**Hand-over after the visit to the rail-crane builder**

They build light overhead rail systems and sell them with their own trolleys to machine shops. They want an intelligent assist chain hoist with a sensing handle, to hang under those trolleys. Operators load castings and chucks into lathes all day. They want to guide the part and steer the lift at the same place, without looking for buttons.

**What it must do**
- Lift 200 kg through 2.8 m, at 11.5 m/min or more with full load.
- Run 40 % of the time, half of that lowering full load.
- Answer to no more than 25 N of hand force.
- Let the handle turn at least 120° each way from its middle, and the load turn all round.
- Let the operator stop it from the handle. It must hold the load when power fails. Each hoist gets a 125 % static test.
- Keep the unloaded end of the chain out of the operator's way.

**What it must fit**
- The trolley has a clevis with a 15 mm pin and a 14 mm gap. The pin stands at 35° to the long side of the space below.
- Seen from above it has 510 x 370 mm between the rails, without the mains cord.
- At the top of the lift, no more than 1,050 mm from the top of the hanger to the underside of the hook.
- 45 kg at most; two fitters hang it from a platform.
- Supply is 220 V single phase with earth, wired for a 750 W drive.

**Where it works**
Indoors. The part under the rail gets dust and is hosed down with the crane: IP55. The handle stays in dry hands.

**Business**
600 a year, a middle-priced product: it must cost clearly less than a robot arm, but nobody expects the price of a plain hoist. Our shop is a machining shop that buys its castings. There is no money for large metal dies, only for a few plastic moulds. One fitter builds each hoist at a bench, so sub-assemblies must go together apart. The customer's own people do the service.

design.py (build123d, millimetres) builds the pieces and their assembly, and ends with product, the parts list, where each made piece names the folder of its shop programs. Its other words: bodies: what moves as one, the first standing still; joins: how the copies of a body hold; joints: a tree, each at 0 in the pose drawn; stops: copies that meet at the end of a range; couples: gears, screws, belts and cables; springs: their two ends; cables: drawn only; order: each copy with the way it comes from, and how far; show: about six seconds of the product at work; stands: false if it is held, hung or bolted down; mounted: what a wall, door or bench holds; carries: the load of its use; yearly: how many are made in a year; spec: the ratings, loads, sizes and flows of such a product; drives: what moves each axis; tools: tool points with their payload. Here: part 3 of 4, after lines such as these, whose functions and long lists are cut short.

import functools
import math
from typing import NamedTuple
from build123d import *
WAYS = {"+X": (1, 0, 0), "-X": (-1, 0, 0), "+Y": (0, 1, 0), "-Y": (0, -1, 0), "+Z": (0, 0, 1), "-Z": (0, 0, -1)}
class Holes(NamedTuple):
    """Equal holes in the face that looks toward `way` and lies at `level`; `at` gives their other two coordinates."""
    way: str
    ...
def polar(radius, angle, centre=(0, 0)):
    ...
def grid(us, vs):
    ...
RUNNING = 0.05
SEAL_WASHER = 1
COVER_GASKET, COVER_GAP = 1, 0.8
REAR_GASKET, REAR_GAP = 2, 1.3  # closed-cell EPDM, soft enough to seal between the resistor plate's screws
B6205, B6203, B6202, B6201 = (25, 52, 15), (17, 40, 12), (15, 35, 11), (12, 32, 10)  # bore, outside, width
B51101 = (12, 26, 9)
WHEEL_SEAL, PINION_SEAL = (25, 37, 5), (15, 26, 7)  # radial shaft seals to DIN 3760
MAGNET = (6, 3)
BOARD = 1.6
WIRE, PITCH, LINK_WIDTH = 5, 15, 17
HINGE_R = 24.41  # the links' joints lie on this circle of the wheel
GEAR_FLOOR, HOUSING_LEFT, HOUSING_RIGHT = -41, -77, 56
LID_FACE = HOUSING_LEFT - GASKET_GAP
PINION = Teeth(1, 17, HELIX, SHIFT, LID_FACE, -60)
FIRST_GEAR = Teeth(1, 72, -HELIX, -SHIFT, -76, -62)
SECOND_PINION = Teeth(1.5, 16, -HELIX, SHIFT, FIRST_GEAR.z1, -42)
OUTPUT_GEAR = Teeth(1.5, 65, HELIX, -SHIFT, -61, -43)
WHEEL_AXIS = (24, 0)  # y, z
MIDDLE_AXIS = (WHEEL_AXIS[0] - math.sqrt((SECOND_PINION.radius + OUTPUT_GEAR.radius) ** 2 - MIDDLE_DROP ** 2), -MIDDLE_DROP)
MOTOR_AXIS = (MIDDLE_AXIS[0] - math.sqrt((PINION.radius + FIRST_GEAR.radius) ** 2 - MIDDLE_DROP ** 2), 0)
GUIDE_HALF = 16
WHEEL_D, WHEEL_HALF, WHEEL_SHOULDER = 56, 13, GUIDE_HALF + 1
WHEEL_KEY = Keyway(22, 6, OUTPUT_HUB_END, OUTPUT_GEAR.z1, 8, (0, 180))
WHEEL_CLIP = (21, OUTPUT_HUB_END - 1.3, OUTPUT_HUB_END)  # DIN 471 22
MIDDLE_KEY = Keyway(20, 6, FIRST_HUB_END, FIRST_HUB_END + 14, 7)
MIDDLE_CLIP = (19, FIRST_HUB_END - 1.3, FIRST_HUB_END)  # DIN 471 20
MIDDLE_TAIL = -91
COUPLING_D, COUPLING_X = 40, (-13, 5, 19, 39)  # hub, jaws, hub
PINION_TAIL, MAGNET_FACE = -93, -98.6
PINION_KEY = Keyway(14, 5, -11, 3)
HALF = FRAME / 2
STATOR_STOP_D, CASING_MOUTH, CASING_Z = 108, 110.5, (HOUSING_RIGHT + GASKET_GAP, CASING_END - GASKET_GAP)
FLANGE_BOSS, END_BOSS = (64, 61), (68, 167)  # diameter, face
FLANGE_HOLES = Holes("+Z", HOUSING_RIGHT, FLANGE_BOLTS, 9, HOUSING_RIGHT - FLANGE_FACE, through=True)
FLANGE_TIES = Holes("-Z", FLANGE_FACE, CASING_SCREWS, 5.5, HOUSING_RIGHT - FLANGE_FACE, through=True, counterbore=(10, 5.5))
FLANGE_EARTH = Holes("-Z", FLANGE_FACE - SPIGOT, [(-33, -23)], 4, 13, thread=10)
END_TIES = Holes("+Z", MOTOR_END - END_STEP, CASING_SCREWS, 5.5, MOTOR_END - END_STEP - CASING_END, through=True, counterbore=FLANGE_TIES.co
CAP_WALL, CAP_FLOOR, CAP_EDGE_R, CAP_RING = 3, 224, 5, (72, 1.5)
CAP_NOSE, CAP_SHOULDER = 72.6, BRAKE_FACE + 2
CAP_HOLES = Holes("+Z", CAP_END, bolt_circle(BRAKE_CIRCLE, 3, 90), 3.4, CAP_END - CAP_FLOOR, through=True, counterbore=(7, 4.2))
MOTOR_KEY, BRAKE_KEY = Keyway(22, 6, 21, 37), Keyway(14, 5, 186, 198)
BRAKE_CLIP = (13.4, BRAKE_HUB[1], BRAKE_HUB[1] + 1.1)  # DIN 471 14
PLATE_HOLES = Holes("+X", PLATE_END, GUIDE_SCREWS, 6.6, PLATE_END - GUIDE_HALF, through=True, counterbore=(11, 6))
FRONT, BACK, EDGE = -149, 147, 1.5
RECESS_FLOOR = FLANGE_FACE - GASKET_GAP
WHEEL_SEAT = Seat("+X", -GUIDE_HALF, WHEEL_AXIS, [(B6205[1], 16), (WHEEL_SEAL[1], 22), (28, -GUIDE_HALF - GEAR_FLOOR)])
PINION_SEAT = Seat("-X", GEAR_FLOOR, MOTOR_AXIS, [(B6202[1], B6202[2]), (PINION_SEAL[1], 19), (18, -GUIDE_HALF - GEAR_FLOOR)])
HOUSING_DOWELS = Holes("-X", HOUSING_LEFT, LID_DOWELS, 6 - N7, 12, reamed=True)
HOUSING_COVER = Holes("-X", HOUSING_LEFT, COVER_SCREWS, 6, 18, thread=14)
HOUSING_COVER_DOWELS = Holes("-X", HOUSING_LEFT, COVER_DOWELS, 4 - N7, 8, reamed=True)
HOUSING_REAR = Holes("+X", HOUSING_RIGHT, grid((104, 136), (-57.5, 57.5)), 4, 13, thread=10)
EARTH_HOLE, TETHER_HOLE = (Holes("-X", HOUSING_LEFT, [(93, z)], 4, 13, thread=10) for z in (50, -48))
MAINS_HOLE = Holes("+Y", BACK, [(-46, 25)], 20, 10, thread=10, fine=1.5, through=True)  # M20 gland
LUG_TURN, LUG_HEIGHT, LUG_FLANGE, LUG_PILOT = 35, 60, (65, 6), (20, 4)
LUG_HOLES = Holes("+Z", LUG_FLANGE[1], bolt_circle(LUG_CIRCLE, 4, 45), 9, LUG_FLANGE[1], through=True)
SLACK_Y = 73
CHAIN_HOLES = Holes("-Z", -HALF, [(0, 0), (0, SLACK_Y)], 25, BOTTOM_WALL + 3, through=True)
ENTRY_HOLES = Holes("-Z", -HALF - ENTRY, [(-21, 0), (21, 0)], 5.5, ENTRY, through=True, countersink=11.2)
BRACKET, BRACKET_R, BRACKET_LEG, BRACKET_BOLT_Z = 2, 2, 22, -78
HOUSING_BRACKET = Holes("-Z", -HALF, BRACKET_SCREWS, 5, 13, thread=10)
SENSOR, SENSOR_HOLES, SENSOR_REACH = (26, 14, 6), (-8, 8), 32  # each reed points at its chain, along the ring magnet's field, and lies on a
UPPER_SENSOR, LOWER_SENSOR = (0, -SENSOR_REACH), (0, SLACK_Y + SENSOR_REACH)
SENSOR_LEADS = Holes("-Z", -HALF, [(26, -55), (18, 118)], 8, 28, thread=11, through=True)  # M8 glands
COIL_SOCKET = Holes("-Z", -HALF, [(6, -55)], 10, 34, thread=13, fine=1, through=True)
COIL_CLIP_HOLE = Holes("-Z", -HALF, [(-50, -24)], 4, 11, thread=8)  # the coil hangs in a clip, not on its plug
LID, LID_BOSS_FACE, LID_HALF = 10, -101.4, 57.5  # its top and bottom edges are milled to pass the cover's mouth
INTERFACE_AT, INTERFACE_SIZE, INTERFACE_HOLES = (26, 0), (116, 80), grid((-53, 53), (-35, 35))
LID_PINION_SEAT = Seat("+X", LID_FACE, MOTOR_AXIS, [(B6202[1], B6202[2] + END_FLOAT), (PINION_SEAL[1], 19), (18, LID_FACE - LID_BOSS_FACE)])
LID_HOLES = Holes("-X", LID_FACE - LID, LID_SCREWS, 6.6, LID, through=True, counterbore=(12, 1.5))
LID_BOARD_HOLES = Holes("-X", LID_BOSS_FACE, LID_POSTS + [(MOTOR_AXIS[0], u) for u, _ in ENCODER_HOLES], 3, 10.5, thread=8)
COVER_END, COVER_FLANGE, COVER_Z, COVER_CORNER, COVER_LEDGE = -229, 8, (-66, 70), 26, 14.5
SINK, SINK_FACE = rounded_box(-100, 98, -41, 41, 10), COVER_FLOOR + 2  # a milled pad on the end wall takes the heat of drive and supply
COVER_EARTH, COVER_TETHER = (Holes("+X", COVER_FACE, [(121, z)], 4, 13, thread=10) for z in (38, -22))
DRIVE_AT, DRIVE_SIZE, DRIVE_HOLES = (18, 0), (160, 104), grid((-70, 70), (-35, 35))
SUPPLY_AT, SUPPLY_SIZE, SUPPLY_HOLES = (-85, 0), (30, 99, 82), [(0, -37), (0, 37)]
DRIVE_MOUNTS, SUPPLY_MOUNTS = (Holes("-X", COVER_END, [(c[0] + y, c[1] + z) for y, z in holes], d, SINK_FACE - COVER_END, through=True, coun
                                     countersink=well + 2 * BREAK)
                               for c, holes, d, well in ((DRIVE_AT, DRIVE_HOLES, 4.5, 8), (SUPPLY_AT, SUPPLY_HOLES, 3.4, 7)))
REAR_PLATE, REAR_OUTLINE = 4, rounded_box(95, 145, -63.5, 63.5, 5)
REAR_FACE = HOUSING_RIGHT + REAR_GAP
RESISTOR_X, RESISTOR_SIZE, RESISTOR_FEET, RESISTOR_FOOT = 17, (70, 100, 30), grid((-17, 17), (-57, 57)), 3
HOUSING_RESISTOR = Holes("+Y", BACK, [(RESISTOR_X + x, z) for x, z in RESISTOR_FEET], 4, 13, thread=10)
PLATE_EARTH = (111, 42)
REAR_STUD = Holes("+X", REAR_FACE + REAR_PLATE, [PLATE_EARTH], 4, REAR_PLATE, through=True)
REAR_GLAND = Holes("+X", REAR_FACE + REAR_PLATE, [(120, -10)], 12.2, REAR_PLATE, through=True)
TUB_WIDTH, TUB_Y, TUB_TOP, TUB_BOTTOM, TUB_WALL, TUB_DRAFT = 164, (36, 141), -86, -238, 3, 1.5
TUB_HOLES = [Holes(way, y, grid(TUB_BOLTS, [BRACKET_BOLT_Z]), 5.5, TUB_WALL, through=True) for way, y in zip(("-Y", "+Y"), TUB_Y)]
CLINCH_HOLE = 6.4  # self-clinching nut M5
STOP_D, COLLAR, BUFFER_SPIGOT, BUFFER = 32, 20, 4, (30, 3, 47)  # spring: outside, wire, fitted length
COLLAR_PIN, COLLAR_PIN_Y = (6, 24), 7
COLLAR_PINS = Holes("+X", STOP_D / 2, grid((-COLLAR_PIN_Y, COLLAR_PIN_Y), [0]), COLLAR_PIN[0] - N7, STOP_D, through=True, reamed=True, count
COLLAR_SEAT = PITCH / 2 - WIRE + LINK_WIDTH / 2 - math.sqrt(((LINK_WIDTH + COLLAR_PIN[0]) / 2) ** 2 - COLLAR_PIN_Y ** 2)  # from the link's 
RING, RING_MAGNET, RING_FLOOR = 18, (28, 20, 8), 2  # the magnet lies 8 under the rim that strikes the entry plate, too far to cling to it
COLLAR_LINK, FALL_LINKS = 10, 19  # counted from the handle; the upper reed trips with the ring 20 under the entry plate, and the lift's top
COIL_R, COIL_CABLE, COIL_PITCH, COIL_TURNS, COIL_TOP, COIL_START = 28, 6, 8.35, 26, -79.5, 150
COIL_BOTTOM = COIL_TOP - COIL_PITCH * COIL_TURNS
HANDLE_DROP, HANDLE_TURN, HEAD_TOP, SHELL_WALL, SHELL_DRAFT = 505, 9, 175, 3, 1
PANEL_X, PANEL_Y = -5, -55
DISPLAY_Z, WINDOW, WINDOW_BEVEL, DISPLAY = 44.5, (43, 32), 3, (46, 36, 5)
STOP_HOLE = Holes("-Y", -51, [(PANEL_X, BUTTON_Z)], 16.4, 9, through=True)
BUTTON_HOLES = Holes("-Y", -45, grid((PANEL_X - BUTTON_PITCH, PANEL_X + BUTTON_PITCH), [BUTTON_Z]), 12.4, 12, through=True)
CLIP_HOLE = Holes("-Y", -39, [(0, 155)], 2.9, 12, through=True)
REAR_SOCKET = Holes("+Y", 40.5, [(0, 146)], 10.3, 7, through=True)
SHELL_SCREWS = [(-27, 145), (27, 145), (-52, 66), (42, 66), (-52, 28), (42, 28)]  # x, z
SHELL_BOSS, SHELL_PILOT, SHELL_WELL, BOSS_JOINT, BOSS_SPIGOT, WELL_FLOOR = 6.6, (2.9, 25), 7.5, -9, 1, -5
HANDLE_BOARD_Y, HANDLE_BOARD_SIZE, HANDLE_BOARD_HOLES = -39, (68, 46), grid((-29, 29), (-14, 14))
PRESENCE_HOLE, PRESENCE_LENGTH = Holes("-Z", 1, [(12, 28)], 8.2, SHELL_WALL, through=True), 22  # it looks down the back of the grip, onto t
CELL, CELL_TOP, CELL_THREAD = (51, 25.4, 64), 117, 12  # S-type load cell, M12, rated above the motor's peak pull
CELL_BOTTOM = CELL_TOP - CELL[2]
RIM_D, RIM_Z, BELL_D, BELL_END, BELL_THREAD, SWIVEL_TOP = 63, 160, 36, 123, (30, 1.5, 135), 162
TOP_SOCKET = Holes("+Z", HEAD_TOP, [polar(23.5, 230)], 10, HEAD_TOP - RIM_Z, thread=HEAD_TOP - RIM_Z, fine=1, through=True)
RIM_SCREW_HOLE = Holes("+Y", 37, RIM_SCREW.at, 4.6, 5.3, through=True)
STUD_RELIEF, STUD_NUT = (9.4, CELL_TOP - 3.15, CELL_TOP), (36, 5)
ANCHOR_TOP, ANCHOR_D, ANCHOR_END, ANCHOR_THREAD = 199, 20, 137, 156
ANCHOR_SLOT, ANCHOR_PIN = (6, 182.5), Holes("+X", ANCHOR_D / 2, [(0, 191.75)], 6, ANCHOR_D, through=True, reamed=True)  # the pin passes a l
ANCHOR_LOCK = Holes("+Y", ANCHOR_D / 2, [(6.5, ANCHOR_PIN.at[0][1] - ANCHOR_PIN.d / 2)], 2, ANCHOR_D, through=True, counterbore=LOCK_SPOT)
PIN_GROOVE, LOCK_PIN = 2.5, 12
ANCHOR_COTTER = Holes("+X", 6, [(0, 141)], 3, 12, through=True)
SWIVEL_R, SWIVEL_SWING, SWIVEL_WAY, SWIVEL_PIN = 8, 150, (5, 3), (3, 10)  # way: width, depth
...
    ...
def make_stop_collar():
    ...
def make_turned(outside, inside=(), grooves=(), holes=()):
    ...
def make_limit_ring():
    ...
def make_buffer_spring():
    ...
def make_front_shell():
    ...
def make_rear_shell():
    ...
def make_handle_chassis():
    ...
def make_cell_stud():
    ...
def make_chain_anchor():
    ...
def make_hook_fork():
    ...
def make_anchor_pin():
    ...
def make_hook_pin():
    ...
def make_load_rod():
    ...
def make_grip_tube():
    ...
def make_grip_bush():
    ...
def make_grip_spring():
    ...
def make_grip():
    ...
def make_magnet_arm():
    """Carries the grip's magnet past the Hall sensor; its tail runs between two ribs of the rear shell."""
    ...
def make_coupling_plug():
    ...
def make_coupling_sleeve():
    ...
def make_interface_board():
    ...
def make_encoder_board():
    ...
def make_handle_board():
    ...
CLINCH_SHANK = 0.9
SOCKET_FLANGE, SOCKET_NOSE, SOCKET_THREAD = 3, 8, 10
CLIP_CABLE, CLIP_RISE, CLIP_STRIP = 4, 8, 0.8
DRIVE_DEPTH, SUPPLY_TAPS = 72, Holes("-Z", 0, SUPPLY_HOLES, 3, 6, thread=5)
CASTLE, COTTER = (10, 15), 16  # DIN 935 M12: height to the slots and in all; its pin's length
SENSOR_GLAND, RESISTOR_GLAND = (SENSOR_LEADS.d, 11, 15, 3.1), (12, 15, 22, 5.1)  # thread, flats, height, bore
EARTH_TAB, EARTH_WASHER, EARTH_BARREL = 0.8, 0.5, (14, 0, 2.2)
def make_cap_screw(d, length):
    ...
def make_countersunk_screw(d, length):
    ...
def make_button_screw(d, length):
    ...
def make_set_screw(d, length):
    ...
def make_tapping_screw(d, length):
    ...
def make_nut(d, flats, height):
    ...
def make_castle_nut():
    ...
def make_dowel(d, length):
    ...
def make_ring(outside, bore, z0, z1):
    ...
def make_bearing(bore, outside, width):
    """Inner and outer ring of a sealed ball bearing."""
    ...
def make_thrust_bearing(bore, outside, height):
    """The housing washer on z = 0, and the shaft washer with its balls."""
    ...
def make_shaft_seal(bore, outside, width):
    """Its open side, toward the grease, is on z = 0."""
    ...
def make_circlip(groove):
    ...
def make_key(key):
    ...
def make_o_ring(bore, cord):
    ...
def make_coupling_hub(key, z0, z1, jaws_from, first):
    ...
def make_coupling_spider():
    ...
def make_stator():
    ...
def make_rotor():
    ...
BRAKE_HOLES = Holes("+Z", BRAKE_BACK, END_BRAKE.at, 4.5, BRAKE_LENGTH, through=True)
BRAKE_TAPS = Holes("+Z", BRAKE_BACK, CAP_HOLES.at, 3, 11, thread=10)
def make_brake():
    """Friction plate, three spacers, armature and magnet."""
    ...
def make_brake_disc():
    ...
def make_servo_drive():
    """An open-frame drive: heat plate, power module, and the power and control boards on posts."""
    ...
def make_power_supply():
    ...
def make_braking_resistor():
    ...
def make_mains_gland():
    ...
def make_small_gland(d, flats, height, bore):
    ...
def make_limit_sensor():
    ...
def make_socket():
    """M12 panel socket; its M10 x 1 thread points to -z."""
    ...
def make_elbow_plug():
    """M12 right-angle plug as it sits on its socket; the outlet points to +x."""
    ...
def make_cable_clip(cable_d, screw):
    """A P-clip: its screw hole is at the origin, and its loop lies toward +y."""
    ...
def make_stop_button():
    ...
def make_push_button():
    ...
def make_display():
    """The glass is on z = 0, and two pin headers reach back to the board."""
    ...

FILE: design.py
def make_presence_sensor():
    """Its lens is on z = 0."""
    return make_turned([(7, -PRESENCE_LENGTH), (8, 4 - PRESENCE_LENGTH), (8, -0.3), (7, 0)])


@functools.cache
def make_connector(poles):
    """A keyed JST XH header with its plug in it."""
    half = PLUG_PITCH * (poles - 1) / 2
    with BuildPart() as connector:
        add([block(-half - 2.45, half + 2.45, -2.9, 2.9, 0, 7), block(-half - 1.6, half + 1.6, -2, 2, 7, PLUG_HEIGHT), block(-half - 2.4, half + 2.4, 2, 2.9, 8.8, PLUG_HEIGHT)])
        with Locations((0, 0, PLUG_HEIGHT)), GridLocations(PLUG_PITCH, 0, poles, 1):
            Box(1.7, 2.4, 1, mode=Mode.SUBTRACT)
    return connector.part


def make_terminal():
    """A keyed three-pole header with its screw plug; the wires enter from +y."""
    half = 1.5 * TERMINAL_PITCH
    with BuildPart() as terminal:
        add([block(-half, half, -4.3, 4.3, 0, 12), block(-half, half, -TERMINAL_ENTRY[1], TERMINAL_ENTRY[1], 12, 22)])
        cut_holes(Holes("+Z", 22, grid((-TERMINAL_PITCH, 0, TERMINAL_PITCH), [0]), 4, 2, through=True))
    return terminal.part


def make_inlet_terminal():
    """A fixed three-pole screw terminal; the wires enter from -y."""
    with BuildPart() as terminal:
        add(block(-1.5 * INLET_PITCH, 1.5 * INLET_PITCH, INLET_ENTRY[1], 5.3, 0, 14))
        cut_holes(Holes("+Z", 14, grid((-INLET_PITCH, 0, INLET_PITCH), [0]), 4, 2, through=True))
    return terminal.part


def make_ring_terminal():
    """A ring terminal whose barrel points to +x."""
    with BuildPart() as terminal:
        extrude(hull([(0, 0, 4), (7, 0, 2)]), EARTH_TAB, dir=(0, 0, 1))
        add(Solid.make_cylinder(EARTH_BARREL[2], EARTH_BARREL[0] - 7, Plane((7, 0, EARTH_BARREL[2]), z_dir=(1, 0, 0))))
        Cylinder(2.15, 10, mode=Mode.SUBTRACT)
    return terminal.part


def make_toothed_washer():
    with BuildPart() as washer:
        with BuildSketch():
            Circle(4)
            Circle(4.3 / 2, mode=Mode.SUBTRACT)
            with PolarLocations(4, 8):
                Rectangle(1.8, 1.2, mode=Mode.SUBTRACT)
        extrude(amount=EARTH_WASHER)
    return washer.part


def make_load_cell():
    w, t, h = CELL
    with BuildPart() as cell:
        add(block(-w / 2, w / 2, -t / 2, t / 2, CELL_BOTTOM, CELL_TOP))
        for side in (-1, 1):
            extrude(slot(w, 5, Plane.XZ.shift_origin((side * 11, 0, CELL_BOTTOM + h / 2 + side * 15))), t, both=True, mode=Mode.SUBTRACT)
        cut_holes(*(Holes(way, y, [(0, CELL_BOTTOM + h / 2)], 18, 1, through=True) for way, y in (("-Y", -t / 2), ("+Y", t / 2))))
        cut_holes(*(Holes(way, z, [(0, 0)], 12, 14.5, thread=14.5, through=True) for way, z in (("-Z", CELL_BOTTOM), ("+Z", CELL_TOP))))
    return cell.part


def make_hook():
    """A forged eye hook; the origin is the middle of the pin that it hangs on."""
    eye = (0, (FORK_PIN.d - RUNNING - HOOK_EYE[1]) / 2 + 0.02)
    spine = Edge.make_spline([(x, 0, z) for x, z, *_ in HOOK_SECTIONS])
    sections = []
    for x, z, deep, thick in HOOK_SECTIONS:
        along = spine.tangent_at(Vector(x, 0, z))
        sections.append(Wire([Edge.make_ellipse(deep, thick, Plane((x, 0, z), x_dir=along.cross(Vector(0, -1, 0)), z_dir=along))]))
    with BuildPart() as hook:
        add(Solid.make_loft(sections))
        extrude(disc(HOOK_EYE[0], Plane.XZ, eye), HOOK_EYE[2] / 2, both=True)
        extrude(hull([(0, -18, 4), (*LATCH_PIVOT, 3.5)], Plane.XZ), 2.5, both=True)
        extrude(disc(3, Plane.XZ, LATCH_PIVOT), 4, both=True)
        extrude(disc(HOOK_EYE[1], Plane.XZ, eye), 10, both=True, mode=Mode.SUBTRACT)
    return hook.part


def make_hook_latch():
    tip = (HOOK_SECTIONS[-1][0] - 4.6, HOOK_SECTIONS[-1][1] - 2)
    with BuildPart() as latch:
        extrude(hull([(*LATCH_PIVOT, 3), (*tip, 1.5)], Plane.XZ), 3.7, both=True)
        extrude(disc(11, Plane.XZ, LATCH_PIVOT), 2.7, both=True, mode=Mode.SUBTRACT)
        extrude(disc(3.1, Plane.XZ, LATCH_PIVOT), 5, both=True, mode=Mode.SUBTRACT)
    return latch.part


def make_coiled_cable():
    helix = Wire([Edge.make_helix(COIL_PITCH, COIL_PITCH * COIL_TURNS, COIL_R)])
    with BuildPart() as coil:
        add(Solid.sweep(disc(COIL_CABLE, Plane(helix @ 0, z_dir=helix % 0)), helix, is_frenet=True), clean=False)
    return coil.part


# ======== The chain: a link lies along its z, flat in its xz plane
LINK_BEND = (LINK_WIDTH - WIRE) / 2
LINK_REACH = (PITCH + WIRE) / 2
HEAP, HEAP_RISE, STOP_LINKS = (34, 31, 94), 14, 7  # half its straight, its radius and its middle in y; rise of a turn
TUB_FLOOR = TUB_BOTTOM + TUB_WALL
STOP_Z = TUB_FLOOR + STOP_D / 2


@functools.cache
def make_link():
    centre_line = Plane.XZ * hull([(0, LINK_REACH - LINK_BEND, LINK_BEND), (0, LINK_BEND - LINK_REACH, LINK_BEND)]).outer_wire()
    return Solid.sweep(disc(WIRE, Plane(centre_line @ 0, z_dir=centre_line % 0)), centre_line)


def fall_links():
    """From the handle up to the wheel."""
    return [Plane((0, 0, LAST_LINK_Z + PITCH * k), x_dir=(k % 2, 1 - k % 2, 0)) for k in range(FALL_LINKS)]


def wheel_joints():
    """Where the links hinge (y, z), from the top of the fall over the wheel and down through the entry plate."""
    flat, standing = PITCH + WIRE, PITCH - WIRE
    z = LAST_LINK_Z + PITCH * FALL_LINKS
    joints, angle = [(0, z - flat / 2), (0, z + flat / 2)], 180 - math.degrees(math.asin((z + flat / 2 + standing) / HINGE_R))
    for chord in (flat, standing, flat, standing, flat, 0):
        joints.append(polar(HINGE_R, angle, WHEEL_AXIS))
        angle -= 2 * math.degrees(math.asin(chord / 2 / HINGE_R))
    for chord in (standing, flat) * 3:
        y, z = slack_line(joints[-1][1] - chord)
        aim = Vector(min(y, SLACK_Y), z) - Vector(*joints[-1])
        joints.append(tuple(Vector(*joints[-1]) + aim.normalized() * chord)[:2])
    return joints


def wheel_links():
    spots = [Vector(0, *p) for p in wheel_joints()]
    return [Plane((a + b) / 2, x_dir=(b - a).cross(Vector(1, 0, 0)) if k % 2 else (1, 0, 0), z_dir=b - a) for k, (a, b) in enumerate(zip(spots, spots[1:]))]


ON_WHEEL = 8  # links that the wheel carries


def settled(link):
    """A link of the lowest layer lies on the container's floor."""
    under = (LINK_REACH - LINK_BEND) * abs(link.z_dir.Z) + LINK_BEND * math.hypot(link.x_dir.Z, link.z_dir.Z) + WIRE / 2
    gap = link.origin.Z - under - TUB_FLOOR
    return Plane(link.origin - Vector(0, 0, gap), x_dir=link.x_dir, z_dir=link.z_dir) if gap < 2.5 else link


@functools.cache
def slack_links():
    """From the wheel down into the container, round the heap, and through the end stop that lies on its floor."""
    links, (straight, radius, middle) = wheel_links()[ON_WHEEL:], HEAP
    start = links[-1].origin + links[-1].z_dir * PITCH / 2
    loop = [(0, -radius), (-straight, -radius), *(polar(radius, a, (-straight, 0)) for a in (225, 180, 135, 90)),
            (0, radius), *(polar(radius, a, (straight, 0)) for a in (90, 45, 0, -45, -90))]
    count = len(loop) * 8 + 7
    layers = [turn + max(0, corner - 8) / 4 for turn, corner in (divmod(count - 1 - k, len(loop)) for k in range(count))]
    heap = [(x, middle + y, TUB_FLOOR + LINK_WIDTH / 2 + HEAP_RISE * layers[k]) for k, (x, y) in ((k, loop[k % len(loop)]) for k in range(1, count))]
    end = Vector(straight, middle, STOP_Z)
    mouth = [start, start + links[-1].z_dir * 6, (-14, middle - radius + 5, -106)]
    last_turn = [(*polar(radius / 2, a, (straight + 4, middle + radius / 2)), STOP_Z - 3 - a / 30) for a in (90, 45, 0, -45, -90)]
    run = Edge.make_spline([*mouth, *heap, *last_turn, end])
    steps = round(run.length / PITCH)
    spots = [run @ (k / steps) for k in range(steps)] + [end - Vector(PITCH * k, 0, 0) for k in range(STOP_LINKS)]
    for a, b in zip(spots, spots[1:]):
        along, last = (b - a).normalized(), links[-1].y_dir
        link = Plane((a + b) / 2, x_dir=last - along * last.dot(along), z_dir=along)
        roll = math.degrees(math.atan2(link.x_dir.Z, link.y_dir.Z)) % 90 - 45 if abs(along.Z) < 0.7 else 0
        links.append(Plane(link.origin, x_dir=link.x_dir.rotate(Axis((0, 0, 0), along), max(-8, min(8, roll))), z_dir=along))
    return [settled(link) for link in links]


def make_chain(links):
    return Compound([make_link().moved(Location(link)) for link in links])


# ======== Places
AXIS_HEIGHT = HANDLE_DROP - FORK_PIN.at[0][1] - HOOK_SECTIONS[6][1] + HOOK_SECTIONS[6][2]
BODY = Pos(0, 0, AXIS_HEIGHT)
ANCHOR = BODY * Pos(0, 0, -HANDLE_DROP)
HANDLE = ANCHOR * Rot(0, 0, HANDLE_TURN)
HOOK = HANDLE * Pos(0, 0, FORK_PIN.at[0][1])
FLIP = Rot(180, 0, 0)


def on_axis(axis, angle=0.0):
    return BODY * Location(Plane((0, *axis), x_dir=(0, 1, 0), z_dir=(1, 0, 0))) * Rot(0, 0, angle)


def mesh_angle(wheel, wheel_axis, angle, pinion, pinion_axis):
    """The angle at which the pinion's shaft stands when the wheel's stands at `angle`."""
    line = math.degrees(math.atan2(pinion_axis[1] - wheel_axis[1], pinion_axis[0] - wheel_axis[0]))
    return line + 180 + (180 - (angle - line) * wheel.count) / pinion.count - pinion.twist(wheel.z0)


def facing(way, point, x_dir):
    return Location(Plane(point, x_dir=x_dir, z_dir=WAYS[way]))


def up(z):
    return Pos(0, 0, z)


WHEEL_ANGLE = math.degrees(math.atan2(wheel_links()[2].origin.Z - WHEEL_AXIS[1], wheel_links()[2].origin.Y - WHEEL_AXIS[0]))
MIDDLE_ANGLE = mesh_angle(OUTPUT_GEAR, WHEEL_AXIS, WHEEL_ANGLE, SECOND_PINION, MIDDLE_AXIS)
ROTOR_ANGLE = mesh_angle(FIRST_GEAR, MIDDLE_AXIS, MIDDLE_ANGLE, PINION, MOTOR_AXIS)
WHEEL, MIDDLE, ROTOR, MOTOR = on_axis(WHEEL_AXIS, WHEEL_ANGLE), on_axis(MIDDLE_AXIS, MIDDLE_ANGLE), on_axis(MOTOR_AXIS, ROTOR_ANGLE), on_axis(MOTOR_AXIS)
LUG = BODY * up(HALF) * Rot(0, 0, LUG_TURN)
WHEEL_BEARINGS = [WHEEL * up(-WHEEL_SHOULDER - B6205[2]), WHEEL * up(WHEEL_SHOULDER), ROTOR * up(FLANGE_BOSS[1] - B6205[2])]
MIDDLE_BEARINGS, TAIL_BEARING = [MIDDLE * up(GEAR_FLOOR), ROTOR * up(END_BOSS[1])], MIDDLE * up(MIDDLE_TAIL)
PINION_BEARINGS = [ROTOR * up(GEAR_FLOOR), ROTOR * up(LID_FACE - B6202[2])]
THRUST_BEARINGS = [ANCHOR * up(SWIVEL_TOP) * FLIP, HANDLE * up(SLEEVE_FLOOR)]
STOPS = [BODY * Location(fall_links()[COLLAR_LINK]) * up(-COLLAR_SEAT), BODY * Location(slack_links()[-2]) * FLIP * up(-COLLAR_SEAT)]
ENTRIES = [BODY * Pos(*p) for p in CHAIN_HOLES.at]
INTERFACE = facing("-X", (LID_BOSS_FACE, *INTERFACE_AT), (0, -1, 0))
ENCODER = facing("-X", (LID_BOSS_FACE, *MOTOR_AXIS), (0, 0, 1))
HANDLE_BOARD = facing("+Y", (PANEL_X, HANDLE_BOARD_Y, DISPLAY_Z), (-1, 0, 0))
DRIVE = facing("+X", (SINK_FACE, *DRIVE_AT), (0, 1, 0))
SUPPLY = facing("+X", (SINK_FACE, *SUPPLY_AT), (0, 1, 0))
RESISTOR = facing("+Y", (RESISTOR_X, BACK, 0), (1, 0, 0))
SENSORS = [facing("-Z", (*p, -HALF), (0, 1, 0)) for p in (UPPER_SENSOR, LOWER_SENSOR)]
SOCKETS = [BODY * facing("-Z", COIL_SOCKET.points()[0], (-1, 0, 0)),
           HANDLE * facing("+Z", TOP_SOCKET.points()[0], (*polar(1, -HANDLE_TURN), 0)), HANDLE * facing("+Y", REAR_SOCKET.points()[0], (-1, 0, 0.4))]
CLIP, COIL_CLIP = facing("-Y", CLIP_HOLE.points()[0], (1, 0, 0)), facing("-Z", COIL_CLIP_HOLE.points()[0], (0, 1, 0))
ARM_PLACE = HANDLE * up(TUBE_Z[1] - ARM)
PRESENCE = PRESENCE_HOLE.places(4.5)[0]
TETHER = [facing(h.way, h.points()[0], way) for h, way in ((TETHER_HOLE, (0, 3, 4)), (COVER_TETHER, (0, -3, 4)))]
EARTHS = [*(facing(h.way, h.points()[0], way) for h, way in ((EARTH_HOLE, (0, 3, -4)), (COVER_EARTH, (0, 0, -1)))),
          BODY.inverse() * MOTOR * facing("-Z", FLANGE_EARTH.points()[0], (0, 1, 0)), facing("-X", (REAR_FACE, *PLATE_EARTH), (0, 1, 0))]


def centred(holes, length, k=0):
    """Where a pin of that length stands in the middle of a hole."""
    return holes.places(-(holes.depth + length) / 2)[k]


def into_groove(holes, groove, length):
    """Where a set screw of that length stands with its tip on the groove's floor."""
    return holes.places(groove[0] / 2 + length - abs(holes.level))[0]


def port(board, u, v, angle, _poles):
    return board * Pos(u, v, BOARD) * Rot(0, 0, angle)


def plugged(name, board=INTERFACE, plugs=INTERFACE_PLUGS):
    return port(board, *plugs[name]) * make_connector(plugs[name][3])


if __name__ == "__main__":
    inner_6205, outer_6205 = make_bearing(*B6205)
    inner_6203, outer_6203 = make_bearing(*B6203)
    inner_6202, outer_6202 = make_bearing(*B6202)
    inner_6201, outer_6201 = make_bearing(*B6201)
    entry_plate, ring_terminal = make_entry_plate(), make_ring_terminal()
    thrust_seat, thrust_race = make_thrust_bearing(*B51101)
    pinion_seal, magnet, socket, elbow = make_shaft_seal(*PINION_SEAL), make_dowel(*MAGNET), make_socket(), make_elbow_plug()
    collar, buffer, limit_ring, ring_magnet = make_stop_collar(), make_buffer_spring(), make_limit_ring(), make_ring(*RING_MAGNET[:2], 0, RING_MAGNET[2])
    bush, grip_spring, swivel_nut, push_button, terminal = make_grip_bush(), make_grip_spring(), make_castle_nut(), make_push_button(), make_terminal()
    small_nut, sensor_nut, cotter, lock_pin = make_nut(4, 7, 3.2), make_nut(8, 13, 4), make_dowel(ANCHOR_COTTER.d, COTTER), make_dowel(ANCHOR_LOCK.d, LOCK_PIN)
    washer_3, washer_4 = make_ring(6.4, 3.1, 0, SEAL_WASHER), make_ring(7.2, 4.1, 0, SEAL_WASHER)
    clinch_nut = make_turned([(CLINCH_HOLE, -CLINCH_SHANK), (CLINCH_HOLE, 0), (8.7, 0), (8.7, 2)], [(5, -CLINCH_SHANK), (5, 2)])
    assembly = Compound(children=[
        BODY * make_housing(),  # Housing-1
        LUG * make_lug(),  # Lug-1
        *[LUG * p * make_cap_screw(8, 20) for p in LUG_HOLES.places()],  # Lug screw
        BODY * make_gear_lid(),  # Gear lid-1
        BODY * make_lid_gasket(),  # Lid gasket-1
        *[BODY * p * make_dowel(6, 20) for p in HOUSING_DOWELS.places(-10)],  # Lid dowel
        *[BODY * p * make_cap_screw(6, 20) for p in LID_HOLES.places(-LID_HOLES.counterbore[1])],  # Lid screw
        BODY * make_drive_cover(),  # Drive cover-1
        BODY * make_cover_gasket(),  # Cover gasket-1
        *[BODY * p * make_cap_screw(6, 20) for p in HOUSING_COVER.places(COVER_GAP + COVER_FLANGE)],  # Cover screw
        *[BODY * p * make_dowel(4, 12) for p in HOUSING_COVER_DOWELS.places(-7)],  # Cover dowel
        *[BODY * p * ring_terminal for p in TETHER],  # Tether eye
        *[BODY * p * up(EARTH_TAB) * make_cap_screw(4, 8) for p in TETHER],  # Tether screw
        BODY * make_resistor_plate(),  # Resistor plate-1
        BODY * make_plate_gasket(),  # Plate gasket-1
        *[BODY * p * make_cap_screw(4, 12) for p in HOUSING_REAR.places(REAR_GAP + REAR_PLATE)],  # Plate screw
        WHEEL * make_chain_wheel(),  # Chain wheel-1
        WHEEL * make_output_gear(),  # Output gear-1
        *[WHEEL * Rot(0, 0, a) * make_key(WHEEL_KEY) for a in WHEEL_KEY.angles],  # Output key
        WHEEL * up(WHEEL_CLIP[1] + 0.1) * make_circlip(WHEEL_CLIP),  # Output circlip-1
        WHEEL * up(-GUIDE_HALF - WHEEL_SEAT.steps[1][1]) * make_shaft_seal(*WHEEL_SEAL),  # Wheel seal-1
        MIDDLE * make_intermediate_shaft(),  # Intermediate shaft-1
        MIDDLE * make_first_gear(),  # First gear-1
        MIDDLE * make_key(MIDDLE_KEY),  # First gear key-1
        MIDDLE * up(MIDDLE_CLIP[1] + 0.1) * make_circlip(MIDDLE_CLIP),  # First gear circlip-1
        ROTOR * make_pinion_shaft(),  # Pinion shaft-1
        ROTOR * make_key(PINION_KEY),  # Pinion key-1
        ROTOR * up(GEAR_FLOOR + PINION_SEAT.steps[1][1] - PINION_SEAL[2]) * pinion_seal,  # Pinion seal-1
        ROTOR * up(LID_FACE - LID_PINION_SEAT.steps[1][1] + PINION_SEAL[2]) * FLIP * pinion_seal,  # Pinion seal-2
        ROTOR * make_magnet_holder(),  # Magnet holder-1
        ROTOR * up(MAGNET_FACE) * magnet,  # Encoder magnet-1
        *[p * inner_6205 for p in WHEEL_BEARINGS],  # Bearing 6205 inner ring
        *[p * outer_6205 for p in WHEEL_BEARINGS],  # Bearing 6205 outer ring
        *[p * inner_6203 for p in MIDDLE_BEARINGS],  # Bearing 6203 inner ring
        *[p * outer_6203 for p in MIDDLE_BEARINGS],  # Bearing 6203 outer ring
        *[p * inner_6202 for p in PINION_BEARINGS],  # Bearing 6202 inner ring
        *[p * outer_6202 for p in PINION_BEARINGS],  # Bearing 6202 outer ring
        TAIL_BEARING * inner_6201,  # Bearing 6201 inner ring-1
        TAIL_BEARING * outer_6201,  # Bearing 6201 outer ring-1
        BODY * make_inner_guide(),  # Inner guide-1
        BODY * make_outer_guide(),  # Outer guide-1
        BODY * make_stripper(),  # Stripper-1
        *[BODY * p * make_dowel(6, 30) for p in guide_holes("+X")[1].places(-15)],  # Stripper pin
        BODY * make_bearing_plate(),  # Bearing plate-1
        *[BODY * p * make_cap_screw(6, 60) for p in PLATE_HOLES.places(-PLATE_HOLES.counterbore[1])],  # Guide screw
        *[p * entry_plate for p in ENTRIES],  # Entry plate
        *[entry * p * make_countersunk_screw(5, 16) for entry in ENTRIES for p in ENTRY_HOLES.places()],  # Entry screw
        ROTOR * make_coupling_hub(PINION_KEY, *COUPLING_X[:2], COUPLING_X[1], 60),  # Pinion hub-1
        ROTOR * make_coupling_spider(),  # Coupling spider-1
        MOTOR * make_coupling_guard(),  # Coupling guard-1
        ROTOR * make_coupling_hub(MOTOR_KEY, *COUPLING_X[2:], COUPLING_X[1] + 1, 0),  # Motor hub-1
        ROTOR * make_key(MOTOR_KEY),  # Motor key-1
        ROTOR * make_motor_shaft(),  # Motor shaft-1
        ROTOR * make_rotor(),  # Rotor-1
        MOTOR * make_stator(),  # Stator-1
        MOTOR * make_motor_casing(),  # Motor casing-1
        *[MOTOR * up(z) * make_casing_gasket() for z in (HOUSING_RIGHT, CASING_Z[1])],  # Casing gasket
        MOTOR * up(RECESS_FLOOR) * make_motor_gasket(),  # Motor gasket-1
        MOTOR * make_motor_flange(),  # Motor flange-1
        MOTOR * make_motor_end_plate(),  # Motor end plate-1
        *[MOTOR * p * make_cap_screw(5, 16) for h in (FLANGE_TIES, END_TIES) for p in h.places(-h.counterbore[1])],  # Casing screw
        *[MOTOR * p * make_cap_screw(8, 25) for p in FLANGE_HOLES.places()],  # Motor screw
        MOTOR * make_brake(),  # Brake-1
        ROTOR * make_brake_disc(),  # Brake disc-1
        ROTOR * make_key(BRAKE_KEY),  # Brake key-1
        ROTOR * up(BRAKE_CLIP[1]) * make_circlip(BRAKE_CLIP),  # Brake circlip-1
        *[MOTOR * p * make_cap_screw(4, 45) for p in BRAKE_HOLES.places()],  # Brake screw
        MOTOR * make_brake_cap(),  # Brake cap-1
        MOTOR * up(CAP_SHOULDER - CAP_RING[1] / 2) * make_o_ring(*CAP_RING),  # Cap ring-1
        *[MOTOR * p * washer_3 for p in CAP_HOLES.places(-CAP_HOLES.counterbore[1])],  # Cap seal
        *[MOTOR * p * make_cap_screw(3, 16) for p in CAP_HOLES.places(SEAL_WASHER - CAP_HOLES.counterbore[1])],  # Cap screw
        BODY * INTERFACE * make_interface_board(),  # Interface board-1
        BODY * ENCODER * make_encoder_board(),  # Encoder board-1
        *[BODY * p * make_cap_screw(3, 8) for p in LID_BOARD_HOLES.places(BOARD)],  # Board screw
        *[BODY * port(INTERFACE, *p) * terminal for p in TERMINALS.values()],  # Mains terminal
        BODY * port(INTERFACE, *INLET) * make_inlet_terminal(),  # Inlet terminal-1
        BODY * plugged("24 V"),  # Two-pole connector-1
        BODY * plugged("brake"),  # Three-pole connector-1
        BODY * plugged("upper limit"),  # Four-pole connector-1
        BODY * plugged("lower limit"),  # Five-pole connector-1
        BODY * plugged("handle"),  # Eight-pole connector-1
        BODY * plugged("control"),  # Twelve-pole connector-1
        BODY * port(ENCODER, *ENCODER_PLUG) * make_connector(6),  # Six-pole connector-1
        *[BODY * p * ring_terminal for p in EARTHS],  # Earth terminal
        *[BODY * p * up(EARTH_TAB) * make_toothed_washer() for p in EARTHS],  # Earth washer
        *[BODY * p * up(EARTH_TAB + EARTH_WASHER) * make_cap_screw(4, 8) for p in EARTHS[:3]],  # Earth screw
        BODY * EARTHS[3] * up(EARTH_TAB + EARTH_WASHER) * small_nut,  # Earth nut-1
        BODY * DRIVE * make_servo_drive(),  # Servo drive-1
        BODY * SUPPLY * make_power_supply(),  # Power supply-1
        *[BODY * p * washer_4 for p in DRIVE_MOUNTS.places(-DRIVE_MOUNTS.counterbore[1])],  # Drive seal
        *[BODY * p * make_cap_screw(4, 12) for p in DRIVE_MOUNTS.places(SEAL_WASHER - DRIVE_MOUNTS.counterbore[1])],  # Drive screw
        *[BODY * p * washer_3 for p in SUPPLY_MOUNTS.places(-SUPPLY_MOUNTS.counterbore[1])],  # Supply seal
        *[BODY * p * make_cap_screw(3, 10) for p in SUPPLY_MOUNTS.places(SEAL_WASHER - SUPPLY_MOUNTS.counterbore[1])],  # Supply screw
        BODY * RESISTOR * make_braking_resistor(),  # Braking resistor-1
        BODY * REAR_STUD.places()[0] * FLIP * make_turned([(4, 0), (4, 9.52), (3.1, 10)]),  # Clinch stud-1
        *[BODY * p * make_cap_screw(4, 10) for p in HOUSING_RESISTOR.places(RESISTOR_FOOT)],  # Resistor screw
        BODY * REAR_GLAND.places()[0] * make_small_gland(*RESISTOR_GLAND),  # Resistor gland-1
        BODY * REAR_GLAND.places(-REAR_PLATE)[0] * FLIP * make_nut(*RESISTOR_GLAND[:2], 3),  # Gland nut-1

        BODY * MAINS_HOLE.places()[0] * make_mains_gland(),  # Mains gland-1
        *[BODY * p * make_small_gland(*SENSOR_GLAND) for p in SENSOR_LEADS.places()],  # Sensor gland
        *[BODY * p * make_limit_sensor() for p in SENSORS],  # Limit sensor
        *[BODY * p * Pos(u, 0, SENSOR[2]) * make_cap_screw(3, 14) for p in SENSORS for u in SENSOR_HOLES],  # Sensor screw
        BODY * make_container_bracket(),  # Container bracket-1
        *[BODY * p * make_cap_screw(5, 10) for p in HOUSING_BRACKET.places(BRACKET)],  # Bracket screw
        *[BODY * p * FLIP * clinch_nut for h in TUB_HOLES for p in h.places(-TUB_WALL - BRACKET)],  # Clinch nut
        BODY * make_chain_container(),  # Chain container-1
        *[BODY * p * make_button_screw(5, 8) for h in TUB_HOLES for p in h.places()],  # Container screw
        BODY * make_chain(fall_links()),  # Chain fall-1
        BODY * make_chain(slack_links()),  # Chain slack-1
        *[p * collar for p in STOPS],  # Stop collar
        *[p * centred(COLLAR_PINS, COLLAR_PIN[1], k) * make_dowel(*COLLAR_PIN) for p in STOPS for k in (0, 1)],  # Collar pin
        *[p * up(COLLAR / 2) * buffer for p in STOPS],  # Buffer spring
        *[p * up(COLLAR / 2 + BUFFER[2]) * limit_ring for p in STOPS],  # Limit ring
        *[p * up(COLLAR / 2 + BUFFER[2] + RING_FLOOR) * ring_magnet for p in STOPS],  # Ring magnet
        BODY * up(COIL_BOTTOM) * Rot(0, 0, COIL_START) * make_coiled_cable(),  # Coiled cable-1
        BODY * COIL_CLIP * make_cable_clip(COIL_CABLE, COIL_CLIP_HOLE.d),  # Coil clip-1
        BODY * COIL_CLIP * up(2 * CLIP_STRIP) * make_cap_screw(4, 8),  # Coil clip screw-1
        *[p * socket for p in SOCKETS],  # Socket
        SOCKETS[2] * up(-REAR_SOCKET.depth) * FLIP * make_nut(10, 13, 2.5),  # Socket nut-1
        SOCKETS[0] * elbow,  # Moulded plug-1
        *[p * elbow for p in SOCKETS[1:]],  # Elbow plug
        ANCHOR * make_chain_anchor(),  # Chain anchor-1
        ANCHOR * centred(ANCHOR_PIN, ANCHOR_D) * make_anchor_pin(),  # Anchor pin-1
        ANCHOR * centred(ANCHOR_LOCK, LOCK_PIN) * lock_pin,  # Lock pin-1
        ANCHOR * centred(ANCHOR_COTTER, COTTER) * cotter,  # Cotter-1
        ANCHOR * SWIVEL_HOLE.places(-SWIVEL_PIN[1])[0] * make_dowel(*SWIVEL_PIN),  # Swivel pin-1
        *[p * thrust_seat for p in THRUST_BEARINGS],  # Thrust bearing seat
        *[p * thrust_race for p in THRUST_BEARINGS],  # Thrust bearing race
        *[p * up(B51101[2]) * swivel_nut for p in THRUST_BEARINGS],  # Swivel nut
        HANDLE * make_handle_chassis(),  # Handle chassis-1
        HANDLE * make_cell_stud(),  # Cell stud-1
        HANDLE * up(BELL_END - STUD_NUT[1]) * make_nut(BELL_THREAD[0], *STUD_NUT),  # Stud nut-1
        HANDLE * make_load_cell(),  # Load cell-1
        HANDLE * up(CELL_BOTTOM - LOCK_NUT) * make_nut(12, 18, LOCK_NUT),  # Lock nut-1
        HANDLE * make_load_rod(),  # Load rod-1
        HANDLE * make_grip_tube(),  # Grip tube-1
        HANDLE * make_grip(),  # Grip-1
        HANDLE * up(TUBE_Z[1]) * bush,  # Grip bush-1
        HANDLE * up(TUBE_Z[0]) * FLIP * bush,  # Grip bush-2
        HANDLE * up(ROD_COLLAR_Z + ROD_COLLAR[1] / 2) * grip_spring,  # Grip spring-1
        HANDLE * up(TUBE_Z[0] + BUSH_LENGTH) * grip_spring,  # Grip spring-2
        ARM_PLACE * make_magnet_arm(),  # Magnet arm-1
        ARM_PLACE * ARM_MAGNET.places(-MAGNET[1])[0] * magnet,  # Grip magnet-1
        ARM_PLACE * ARM_SCREW.places()[0] * make_set_screw(4, 5),  # Arm screw-1
        HANDLE * make_front_shell(),  # Front shell-1
        HANDLE * make_rear_shell(),  # Rear shell-1
        *[HANDLE * p * make_tapping_screw(3.5, 16) for p in Holes("+Y", WELL_FLOOR, SHELL_SCREWS, 0, 0).places()],  # Shell screw
        HANDLE * RIM_SCREW_HOLE.places()[0] * make_button_screw(4, 12),  # Rim screw-1
        HANDLE * HANDLE_BOARD * make_handle_board(),  # Handle board-1
        *[HANDLE * HANDLE_BOARD * Pos(*p, BOARD) * make_tapping_screw(2.9, 9.5) for p in HANDLE_BOARD_HOLES],  # Handle board screw
        HANDLE * plugged("bus", HANDLE_BOARD, HANDLE_PLUGS),  # Four-pole connector-2
        HANDLE * plugged("cell", HANDLE_BOARD, HANDLE_PLUGS),  # Five-pole connector-2
        HANDLE * plugged("buttons", HANDLE_BOARD, HANDLE_PLUGS),  # Six-pole connector-2
        HANDLE * plugged("presence", HANDLE_BOARD, HANDLE_PLUGS),  # Three-pole connector-2
        HANDLE * facing("-Y", (PANEL_X, PANEL_Y + SHELL_WALL, DISPLAY_Z), (1, 0, 0)) * make_display(),  # Display-1
        HANDLE * STOP_HOLE.places()[0] * make_stop_button(),  # Stop button-1
        *[HANDLE * p * push_button for p in BUTTON_HOLES.places()],  # Push button
        HANDLE * facing("+Y", STOP_HOLE.points(-STOP_HOLE.depth)[0], (0, 0, 1)) * make_nut(16, 19, 3),  # Stop nut-1
        *[HANDLE * facing("+Y", p, (0, 0, 1)) * make_nut(12, 14, 2.5) for p in BUTTON_HOLES.points(-BUTTON_HOLES.depth)],  # Button nut
        HANDLE * PRESENCE * make_presence_sensor(),  # Presence sensor-1
        *[HANDLE * Pos(*PRESENCE_HOLE.at[0], PRESENCE_HOLE.level + z) * Rot(0, 0, 90) * sensor_nut for z in (-4, PRESENCE_HOLE.depth)],  # Sensor nut
        HANDLE * CLIP * make_cable_clip(CLIP_CABLE, 3.5),  # Cable clip-1
        HANDLE * CLIP * up(2 * CLIP_STRIP) * make_tapping_screw(3.5, 16),  # Clip screw-1
        HANDLE * make_coupling_plug(),  # Coupling plug-1
        HANDLE * make_coupling_sleeve(),  # Coupling sleeve-1
        HANDLE * into_groove(PLUG_SCREW, ROD_GROOVE, 10) * make_set_screw(4, 10),  # Plug screw-1
        *[HANDLE * into_groove(h, PLUG_GROOVE, 8) * make_set_screw(5, 8) for h in SLEEVE_SCREWS],  # Sleeve screw
        HANDLE * make_hook_fork(),  # Hook fork-1
        HANDLE * centred(FORK_PIN, FORK_D) * make_hook_pin(),  # Hook pin-1
        HANDLE * centred(FORK_LOCK, LOCK_PIN) * lock_pin,  # Lock pin-2
        HANDLE * centred(FORK_COTTER, COTTER) * cotter,  # Cotter-2
        HOOK * make_hook(),  # Hook-1
        HOOK * make_hook_latch(),  # Hook latch-1
    ])


# ======== The product
BLUE, BLACK = "#1a2a78 paint", "#1c1c1c paint"
A356, ALLOY, CASE_STEEL, TOUGH_STEEL = "aluminium A356", "aluminium 6061-T6", "case-hardening steel 16MnCr5", "alloy steel 42CrMo4"
X, Y, Z = (1, 0, 0), (0, 1, 0), (0, 0, 1)


def spot(place, *point):
    return [round(v, 3) for v in (place * Pos(*point)).position]


def heading(place, *way):
    return [round(a - b, 5) for a, b in zip((place * Pos(*way)).position, place.position)]


def copies(name, count):
    return [f"{name}-{k + 1}" for k in range(count)]


def made(name, material, finish, *threads, **words):
    return {name: {"folder": name.lower().replace(" ", "_"), "material": material, "finish": finish, **({"threads": list(threads)} if threads else {}), **words}}


def bought(name, what, finish=None, material=None, grams=None, *threads, **words):
    given = {"finish": finish, "material": material, "grams": grams, "threads": list(threads)}
    return {name: {"bought": what, **{k: v for k, v in given.items() if v}, **words}}


def thread(male, d, pitch, z0, z1):
    return {"male": male, "d": d, "pitch": pitch, "from": [0, 0, z0], "to": [0, 0, z1]}


def tapped(holes):
    return [{"male": False, "d": holes.d, "pitch": holes.pitch, "from": list(a), "to": list(b)} for a, b in zip(holes.points(), holes.points(-holes.thread))]


PLUG_NUT = thread(False, 12, 1, SOCKET_FLANGE + 0.5, SOCKET_FLANGE + SOCKET_NOSE)
PIECES = {
    **made("Housing", A356, BLUE), **made("Drive cover", A356, BLUE), **made("Gear lid", A356, "aluminium"),
    **made("Resistor plate", "aluminium 5052-H32", BLUE), **made("Lug", TOUGH_STEEL, "blackened steel"),
    **{k: v for place in ("Lid", "Cover", "Plate", "Motor", "Casing") for k, v in made(f"{place} gasket", "foam" if place == "Plate" else "rubber NBR", "black rubber").items()},
    **made("Chain wheel", CASE_STEEL, "steel"), **made("Output gear", CASE_STEEL, "steel"), **made("Intermediate shaft", CASE_STEEL, "steel"),
    **made("First gear", CASE_STEEL, "steel"), **made("Pinion shaft", CASE_STEEL, "steel"),
    **made("Inner guide", TOUGH_STEEL, "blackened steel"), **made("Outer guide", TOUGH_STEEL, "blackened steel"),
    **made("Stripper", "wear steel 450 HB", "blackened steel"), **made("Entry plate", "wear steel 450 HB", "blackened steel"),
    **made("Bearing plate", "structural steel S355", "blackened steel"), **made("Coupling guard", ALLOY, "aluminium"),
    **made("Motor casing", "aluminium 6063-T6", BLACK), **made("Motor flange", ALLOY, BLACK), **made("Motor end plate", ALLOY, BLACK),
    **made("Motor shaft", "steel C45", "steel"), **made("Brake cap", ALLOY, BLACK),
    **made("Chain container", "PP", "#1c1c1c plastic"), **made("Container bracket", "steel DC01", BLACK),
    **made("Stop collar", "steel C45", "blackened steel"), **made("Limit ring", ALLOY, "black anodised aluminium"), **made("Buffer spring", "spring steel", "blackened steel"),
    **made("Chain anchor", TOUGH_STEEL, "nickel", thread(True, 12, 1.75, ANCHOR_END, ANCHOR_THREAD)),
    **made("Handle chassis", ALLOY, "aluminium", thread(False, *BELL_THREAD[:2], BELL_END, BELL_THREAD[2])),
    **made("Cell stud", TOUGH_STEEL, "zinc steel", thread(True, 12, 1.75, CELL_TOP - CELL_THREAD, STUD_RELIEF[1]), thread(True, *BELL_THREAD[:2], CELL_TOP, BELL_THREAD[2])),
    **made("Load rod", TOUGH_STEEL, "nickel", thread(True, 12, 1.75, ROD_THREADS[1], CELL_BOTTOM + CELL_THREAD), thread(True, 12, 1.75, SLEEVE_THREAD[2], ROD_THREADS[0])),
    **made("Grip tube", ALLOY, "aluminium"), **made("Grip", "rubber NBR", "black rubber"), **made("Grip bush", "phosphor bronze", "bronze"),
    **made("Grip spring", "spring steel", "steel"), **made("Magnet arm", ALLOY, "aluminium"),
    **made("Front shell", "PC-ABS", "#14237a plastic"), **made("Rear shell", "PC-ABS", "#14237a plastic"),
    **made("Coupling plug", TOUGH_STEEL, "nickel", thread(False, 12, 1.75, SLEEVE_THREAD[2], COUPLING_TOP), thread(True, *SLEEVE_THREAD[:2], SLEEVE_THREAD[2], PLUG_RELIEF[1])),
    **made("Coupling sleeve", TOUGH_STEEL, "blackened steel", thread(False, *SLEEVE_THREAD[:2], SLEEVE_RELIEF[2], SLEEVE_Z[1])),
    **made("Hook fork", TOUGH_STEEL, "blackened steel", thread(True, 12, 1.75, FORK_THREAD, STEM_END)),
    **made("Anchor pin", TOUGH_STEEL, "blackened steel"), **made("Hook pin", TOUGH_STEEL, "blackened steel"), **made("Magnet holder", "brass C360", "brass"),
    **made("Interface board", "FR4", "green"), **made("Encoder board", "FR4", "green"), **made("Handle board", "FR4", "green"),

    **bought("Stator", "frameless servo motor 110 x 60, 220 V 750 W, 4.8 N m at 1500 rpm, 4 A", "copper", "steel", 3500),
    **bought("Rotor", "frameless servo motor 110 x 60, 220 V 750 W, 4.8 N m at 1500 rpm, 4 A", "steel", "steel", 1150),
    **bought("Brake", "spring-applied twin-disc brake 24 V 15 W, 9 N m", "zinc steel", "steel", 600, *tapped(BRAKE_TAPS)),
    **bought("Brake disc", "spring-applied twin-disc brake 24 V 15 W, 9 N m", "dark grey plastic", "steel", 70),
    **bought("Pinion hub", "backlash-free jaw coupling 40, hub with bore 14 and keyway", "aluminium", "aluminium"),
    **bought("Motor hub", "backlash-free jaw coupling 40, hub with bore 22 and keyway", "aluminium", "aluminium"),
    **bought("Coupling spider", "jaw coupling spider 40, 98 Shore A, 17 N m", "red plastic", "TPU"),
    **{k: v for size in (6205, 6203, 6202, 6201) for part in ("inner", "outer") for k, v in bought(f"Bearing {size} {part} ring", f"BEARING {size}").items()},
    **bought("Thrust bearing seat", "thrust ball bearing 51101", "steel", "steel"), **bought("Thrust bearing race", "thrust ball bearing 51101", "steel", "steel"),
    **bought("Wheel seal", "radial shaft seal 25 x 37 x 5 NBR", "black rubber", "rubber NBR"),
    **bought("Pinion seal", "radial shaft seal 15 x 26 x 7 NBR", "black rubber", "rubber NBR"), **bought("Cap ring", "ORING 72x1.5"),
    **bought("Output key", "parallel key DIN 6885 AB 6 x 6 x 28", "steel", "steel"), **bought("First gear key", "parallel key DIN 6885 AB 6 x 6 x 14", "steel", "steel"),
    **bought("Pinion key", "parallel key DIN 6885 A 5 x 5 x 14", "steel", "steel"), **bought("Motor key", "parallel key DIN 6885 A 6 x 6 x 16", "steel", "steel"),
    **bought("Brake key", "parallel key DIN 6885 A 5 x 5 x 12", "steel", "steel"),
    **bought("Output circlip", "circlip DIN 471 22", "blackened steel", "spring steel", flexible=True),
    **bought("First gear circlip", "circlip DIN 471 20", "blackened steel", "spring steel", flexible=True),
    **bought("Brake circlip", "circlip DIN 471 14", "blackened steel", "spring steel", flexible=True),
    **bought("Encoder magnet", "diametrically magnetised NdFeB magnet 6 x 3", "nickel", "steel"),
    **bought("Ring magnet", "ring magnet 28 x 20 x 8 NdFeB", "nickel", "steel"),
    **bought("Servo drive", "open-frame servo drive 220 V 750 W, 4 A rated, 12 A peak, with CAN, STO, brake chopper and absolute SPI encoder input", "green plastic", "aluminium", 1100,
             *tapped(Holes("-Z", 0, DRIVE_HOLES, 4, 10, thread=10))),
    **bought("Power supply", "enclosed power supply 220 V to 24 V 1.5 A 35 W", "aluminium", "aluminium", 230, *tapped(SUPPLY_TAPS)),
    **bought("Braking resistor", "aluminium-clad braking resistor 80 ohm 300 W, IP65, with thermal cut-out", "aluminium", "aluminium", 450),
    **bought("Mains gland", "cable gland M20 x 1.5", "black plastic", "PA6", None, thread(True, 20, 1.5, 0, -8)),
    **bought("Resistor gland", "cable gland M12 x 1.5", "black plastic", "PA6", None, thread(True, 12, 1.5, 0, -8)),
    **bought("Gland nut", "gland lock nut M12 x 1.5", "nickel", "brass", None, thread(False, 12, 1.5, 0, 3)),
    **bought("Sensor gland", "cable gland M8 x 1.25", "black plastic", "PA6", None, thread(True, 8, 1.25, 0, -8)),
    **{k: v for name, d in (("Drive", 4), ("Supply", 3), ("Cap", 3)) for k, v in bought(f"{name} seal", f"bonded seal M{d}, steel ring with NBR lip", "zinc steel", "steel").items()},
    **bought("Limit sensor", "magnetic reed limit switch 24 V, normally closed, IP67", "black plastic", "ABS"),
    **bought("Socket", "M12 panel socket 8-pole, 30 V 2 A", "nickel", "brass", 12, thread(True, 10, 1, 0, -SOCKET_THREAD), thread(True, 12, 1, SOCKET_FLANGE, SOCKET_FLANGE + SOCKET_NOSE)),
    **bought("Elbow plug", "M12 right-angle plug 8-pole, 30 V 2 A", "nickel", "zinc", 20, PLUG_NUT),
    **bought("Moulded plug", "moulded M12 right-angle plug 8-pole, 30 V 2 A", "black plastic", "PA6", 12, PLUG_NUT),
    **bought("Inlet terminal", "screw terminal 7.5 mm, 3-pole, 400 V 16 A", "green plastic", "PA6"),
    **bought("Mains terminal", "pluggable terminal 7.62 mm, 3-pole header and plug, 400 V 12 A", "green plastic", "PA6"),
    **{k: v for poles, word in POLE_WORDS.items()
       for k, v in bought(f"{word}-pole connector", f"JST XH {poles}-pole header and plug, 250 V 3 A", "white plastic", "PA6").items()},
    **bought("Earth terminal", "earth ring terminal M4, 1.5 mm2", "tin", "copper"), **bought("Earth washer", "toothed lock washer DIN 6797 A 4", "zinc steel", "spring steel"),
    **bought("Coiled cable", "coiled cable PUR 8 x 0.25 mm2, 3.2 m working length", "black rubber", "TPU", 240),
    **bought("Cable clip", "stainless P-clip 4", "stainless steel", "stainless steel 304"), **bought("Coil clip", "nylon P-clip 6", "black plastic", "PA6"),
    **bought("Tether eye", "eye M4, swaged on a stainless wire rope 1.5", "stainless steel", "stainless steel 304"),
    **bought("Chain fall", "load chain 5 x 15 EN 818-7 grade 80", "zinc steel", "steel"), **bought("Chain slack", "load chain 5 x 15 EN 818-7 grade 80", "zinc steel", "steel"),
    **bought("Load cell", "S-type load cell 1 t, 64 x 51 x 25.4, M12, 3 to 10 V", "nickel", "steel", 510,
             thread(False, 12, 1.75, CELL_BOTTOM, CELL_BOTTOM + 14.5), thread(False, 12, 1.75, CELL_TOP - 14.5, CELL_TOP)),
    **bought("Display", "graphic LCD module 2 inch, SPI, 3.3 V", "#b9bde0 plastic", "glass", 16),
    **bought("Stop button", "emergency stop button 16 mm, 2 NC contacts, 24 V 3 A", "#d8222a plastic", "PA6", 14, thread(True, 16, 1, 0, -16)),
    **bought("Push button", "stainless push button 12 mm, 1 NO contact, 24 V 2 A", "stainless steel", "stainless steel 304", 9, thread(True, 12, 1, 0, -16)),
    **bought("Presence sensor", "diffuse optical sensor M8, range 100 mm, 24 V 20 mA", "black plastic", "ABS", None, thread(True, 8, 1, -0.3, 4 - PRESENCE_LENGTH)),
    **{k: v for name, d, high in (("Stop", 16, 3), ("Button", 12, 2.5), ("Socket", 10, 2.5))
       for k, v in bought(f"{name} nut", f"panel nut M{d} x 1", "nickel", "brass", None, thread(False, d, 1, 0, high)).items()},
    **bought("Stud nut", "thin lock nut DIN 80705 M30 x 1.5", "zinc steel", "steel", None, thread(False, *BELL_THREAD[:2], 0, STUD_NUT[1])),
    **bought("Swivel nut", "castle nut DIN 935 M12, class 8", "zinc steel", "steel", None, thread(False, 12, 1.75, 0, CASTLE[1])),
    **bought("Cotter", "spring pin ISO 8752 3 x 16", "blackened steel", "spring steel"), **bought("Lock pin", "spring pin ISO 8752 2 x 12", "blackened steel", "spring steel"),
    **bought("Hook", "forged eye hook with spring latch, grade 80, 500 kg", "blackened steel", "steel"),
    **bought("Hook latch", "forged eye hook with spring latch, grade 80, 500 kg", "zinc steel", "steel"),
    **bought("Collar pin", "hardened dowel pin ISO 8734 6 x 24", "steel", "steel"), **bought("Swivel pin", "hardened dowel pin ISO 8734 3 x 10", "steel", "steel"),
    **{name: {"bought": size} for name, size in {
        "Lid dowel": "ISO2338 6x20", "Cover dowel": "ISO2338 4x12", "Stripper pin": "ISO2338 6x30", "Grip magnet": "MAGNET 6x3", "Clinch stud": "STUD M4x10", "Sensor nut": "ISO4035 M8x1",
        "Lid screw": "ISO4762 M6x20", "Cover screw": "ISO4762 M6x20", "Plate screw": "ISO4762 M4x12", "Guide screw": "ISO4762 M6x60",
        "Entry screw": "ISO10642 M5x16", "Brake screw": "ISO4762 M4x45", "Board screw": "ISO4762 M3x8", "Drive screw": "ISO4762 M4x12", "Supply screw": "ISO4762 M3x10",
        "Resistor screw": "ISO4762 M4x10", "Tether screw": "ISO4762 M4x8", "Plug screw": "ISO4026 M4x10",
        "Earth nut": "ISO4032 M4", "Earth screw": "ISO4762 M4x8", "Clinch nut": "CLINCH M5", "Lock nut": "ISO4035 M12", "Arm screw": "ISO4026 M4x5",
        "Shell screw": "TAPPING 3.5x16", "Rim screw": "ISO7380 M4x12", "Handle board screw": "TAPPING 2.9x9.5", "Clip screw": "TAPPING 3.5x16"}.items()},
    **{name: {"bought": size, "finish": "blackened steel"} for name, size in {
        "Lug screw": "ISO4762 M8x20", "Casing screw": "ISO4762 M5x16", "Motor screw": "ISO4762 M8x25", "Cap screw": "ISO4762 M3x16",
        "Sensor screw": "ISO4762 M3x14", "Bracket screw": "ISO4762 M5x10", "Container screw": "ISO7380 M5x8", "Coil clip screw": "ISO4762 M4x8", "Sleeve screw": "ISO4026 M5x8"}.items()},
}

HANDLE_CONNECTORS = [f"{POLE_WORDS[plug[3]]}-pole connector-2" for plug in HANDLE_PLUGS.values()]
BODIES = {
    "frame": ["Housing-1"],
    "wheel": ["Chain wheel-1", "Output gear-1", *copies("Output key", 2), "Output circlip-1", *copies("Bearing 6205 inner ring", 2)],
    "intermediate": ["Intermediate shaft-1", "First gear-1", "First gear key-1", "First gear circlip-1", "Bearing 6203 inner ring-1", "Bearing 6201 inner ring-1"],
    "rotor": ["Pinion shaft-1", "Pinion key-1", "Magnet holder-1", "Encoder magnet-1", *copies("Bearing 6202 inner ring", 2), "Pinion hub-1", "Coupling spider-1", "Motor hub-1", "Motor key-1",
              "Motor shaft-1", "Rotor-1", "Bearing 6205 inner ring-3", "Bearing 6203 inner ring-2", "Brake disc-1", "Brake key-1", "Brake circlip-1"],
    "fall": ["Chain fall-1", "Stop collar-1", *copies("Collar pin", 2), "Buffer spring-1", "Limit ring-1", "Ring magnet-1", "Chain anchor-1", "Anchor pin-1", "Lock pin-1",
             "Thrust bearing race-1", "Swivel nut-1", "Cotter-1", "Swivel pin-1"],
    "handle": ["Handle chassis-1", "Thrust bearing seat-1", "Cell stud-1", "Stud nut-1", "Load cell-1", "Lock nut-1", "Load rod-1", "Front shell-1", "Rear shell-1", *copies("Shell screw", 6),
               "Rim screw-1", "Handle board-1", *copies("Handle board screw", 4), *HANDLE_CONNECTORS, "Display-1", "Stop button-1", *copies("Push button", 2), "Presence sensor-1",
               "Stop nut-1", *copies("Button nut", 2), *copies("Sensor nut", 2), "Socket nut-1", "Cable clip-1", "Clip screw-1", "Socket-2", "Socket-3", *copies("Elbow plug", 2), *copies("Grip spring", 2),
               "Coupling plug-1", "Coupling sleeve-1", "Plug screw-1", *copies("Sleeve screw", 2), "Thrust bearing seat-2"],
    "grip": ["Grip tube-1", "Grip-1", *copies("Grip bush", 2), "Magnet arm-1", "Grip magnet-1", "Arm screw-1"],
    "fork": ["Hook fork-1", "Hook pin-1", "Lock pin-2", "Thrust bearing race-2", "Swivel nut-2", "Cotter-2"],
    "hook": ["Hook-1"],
    "latch": ["Hook latch-1"],
}
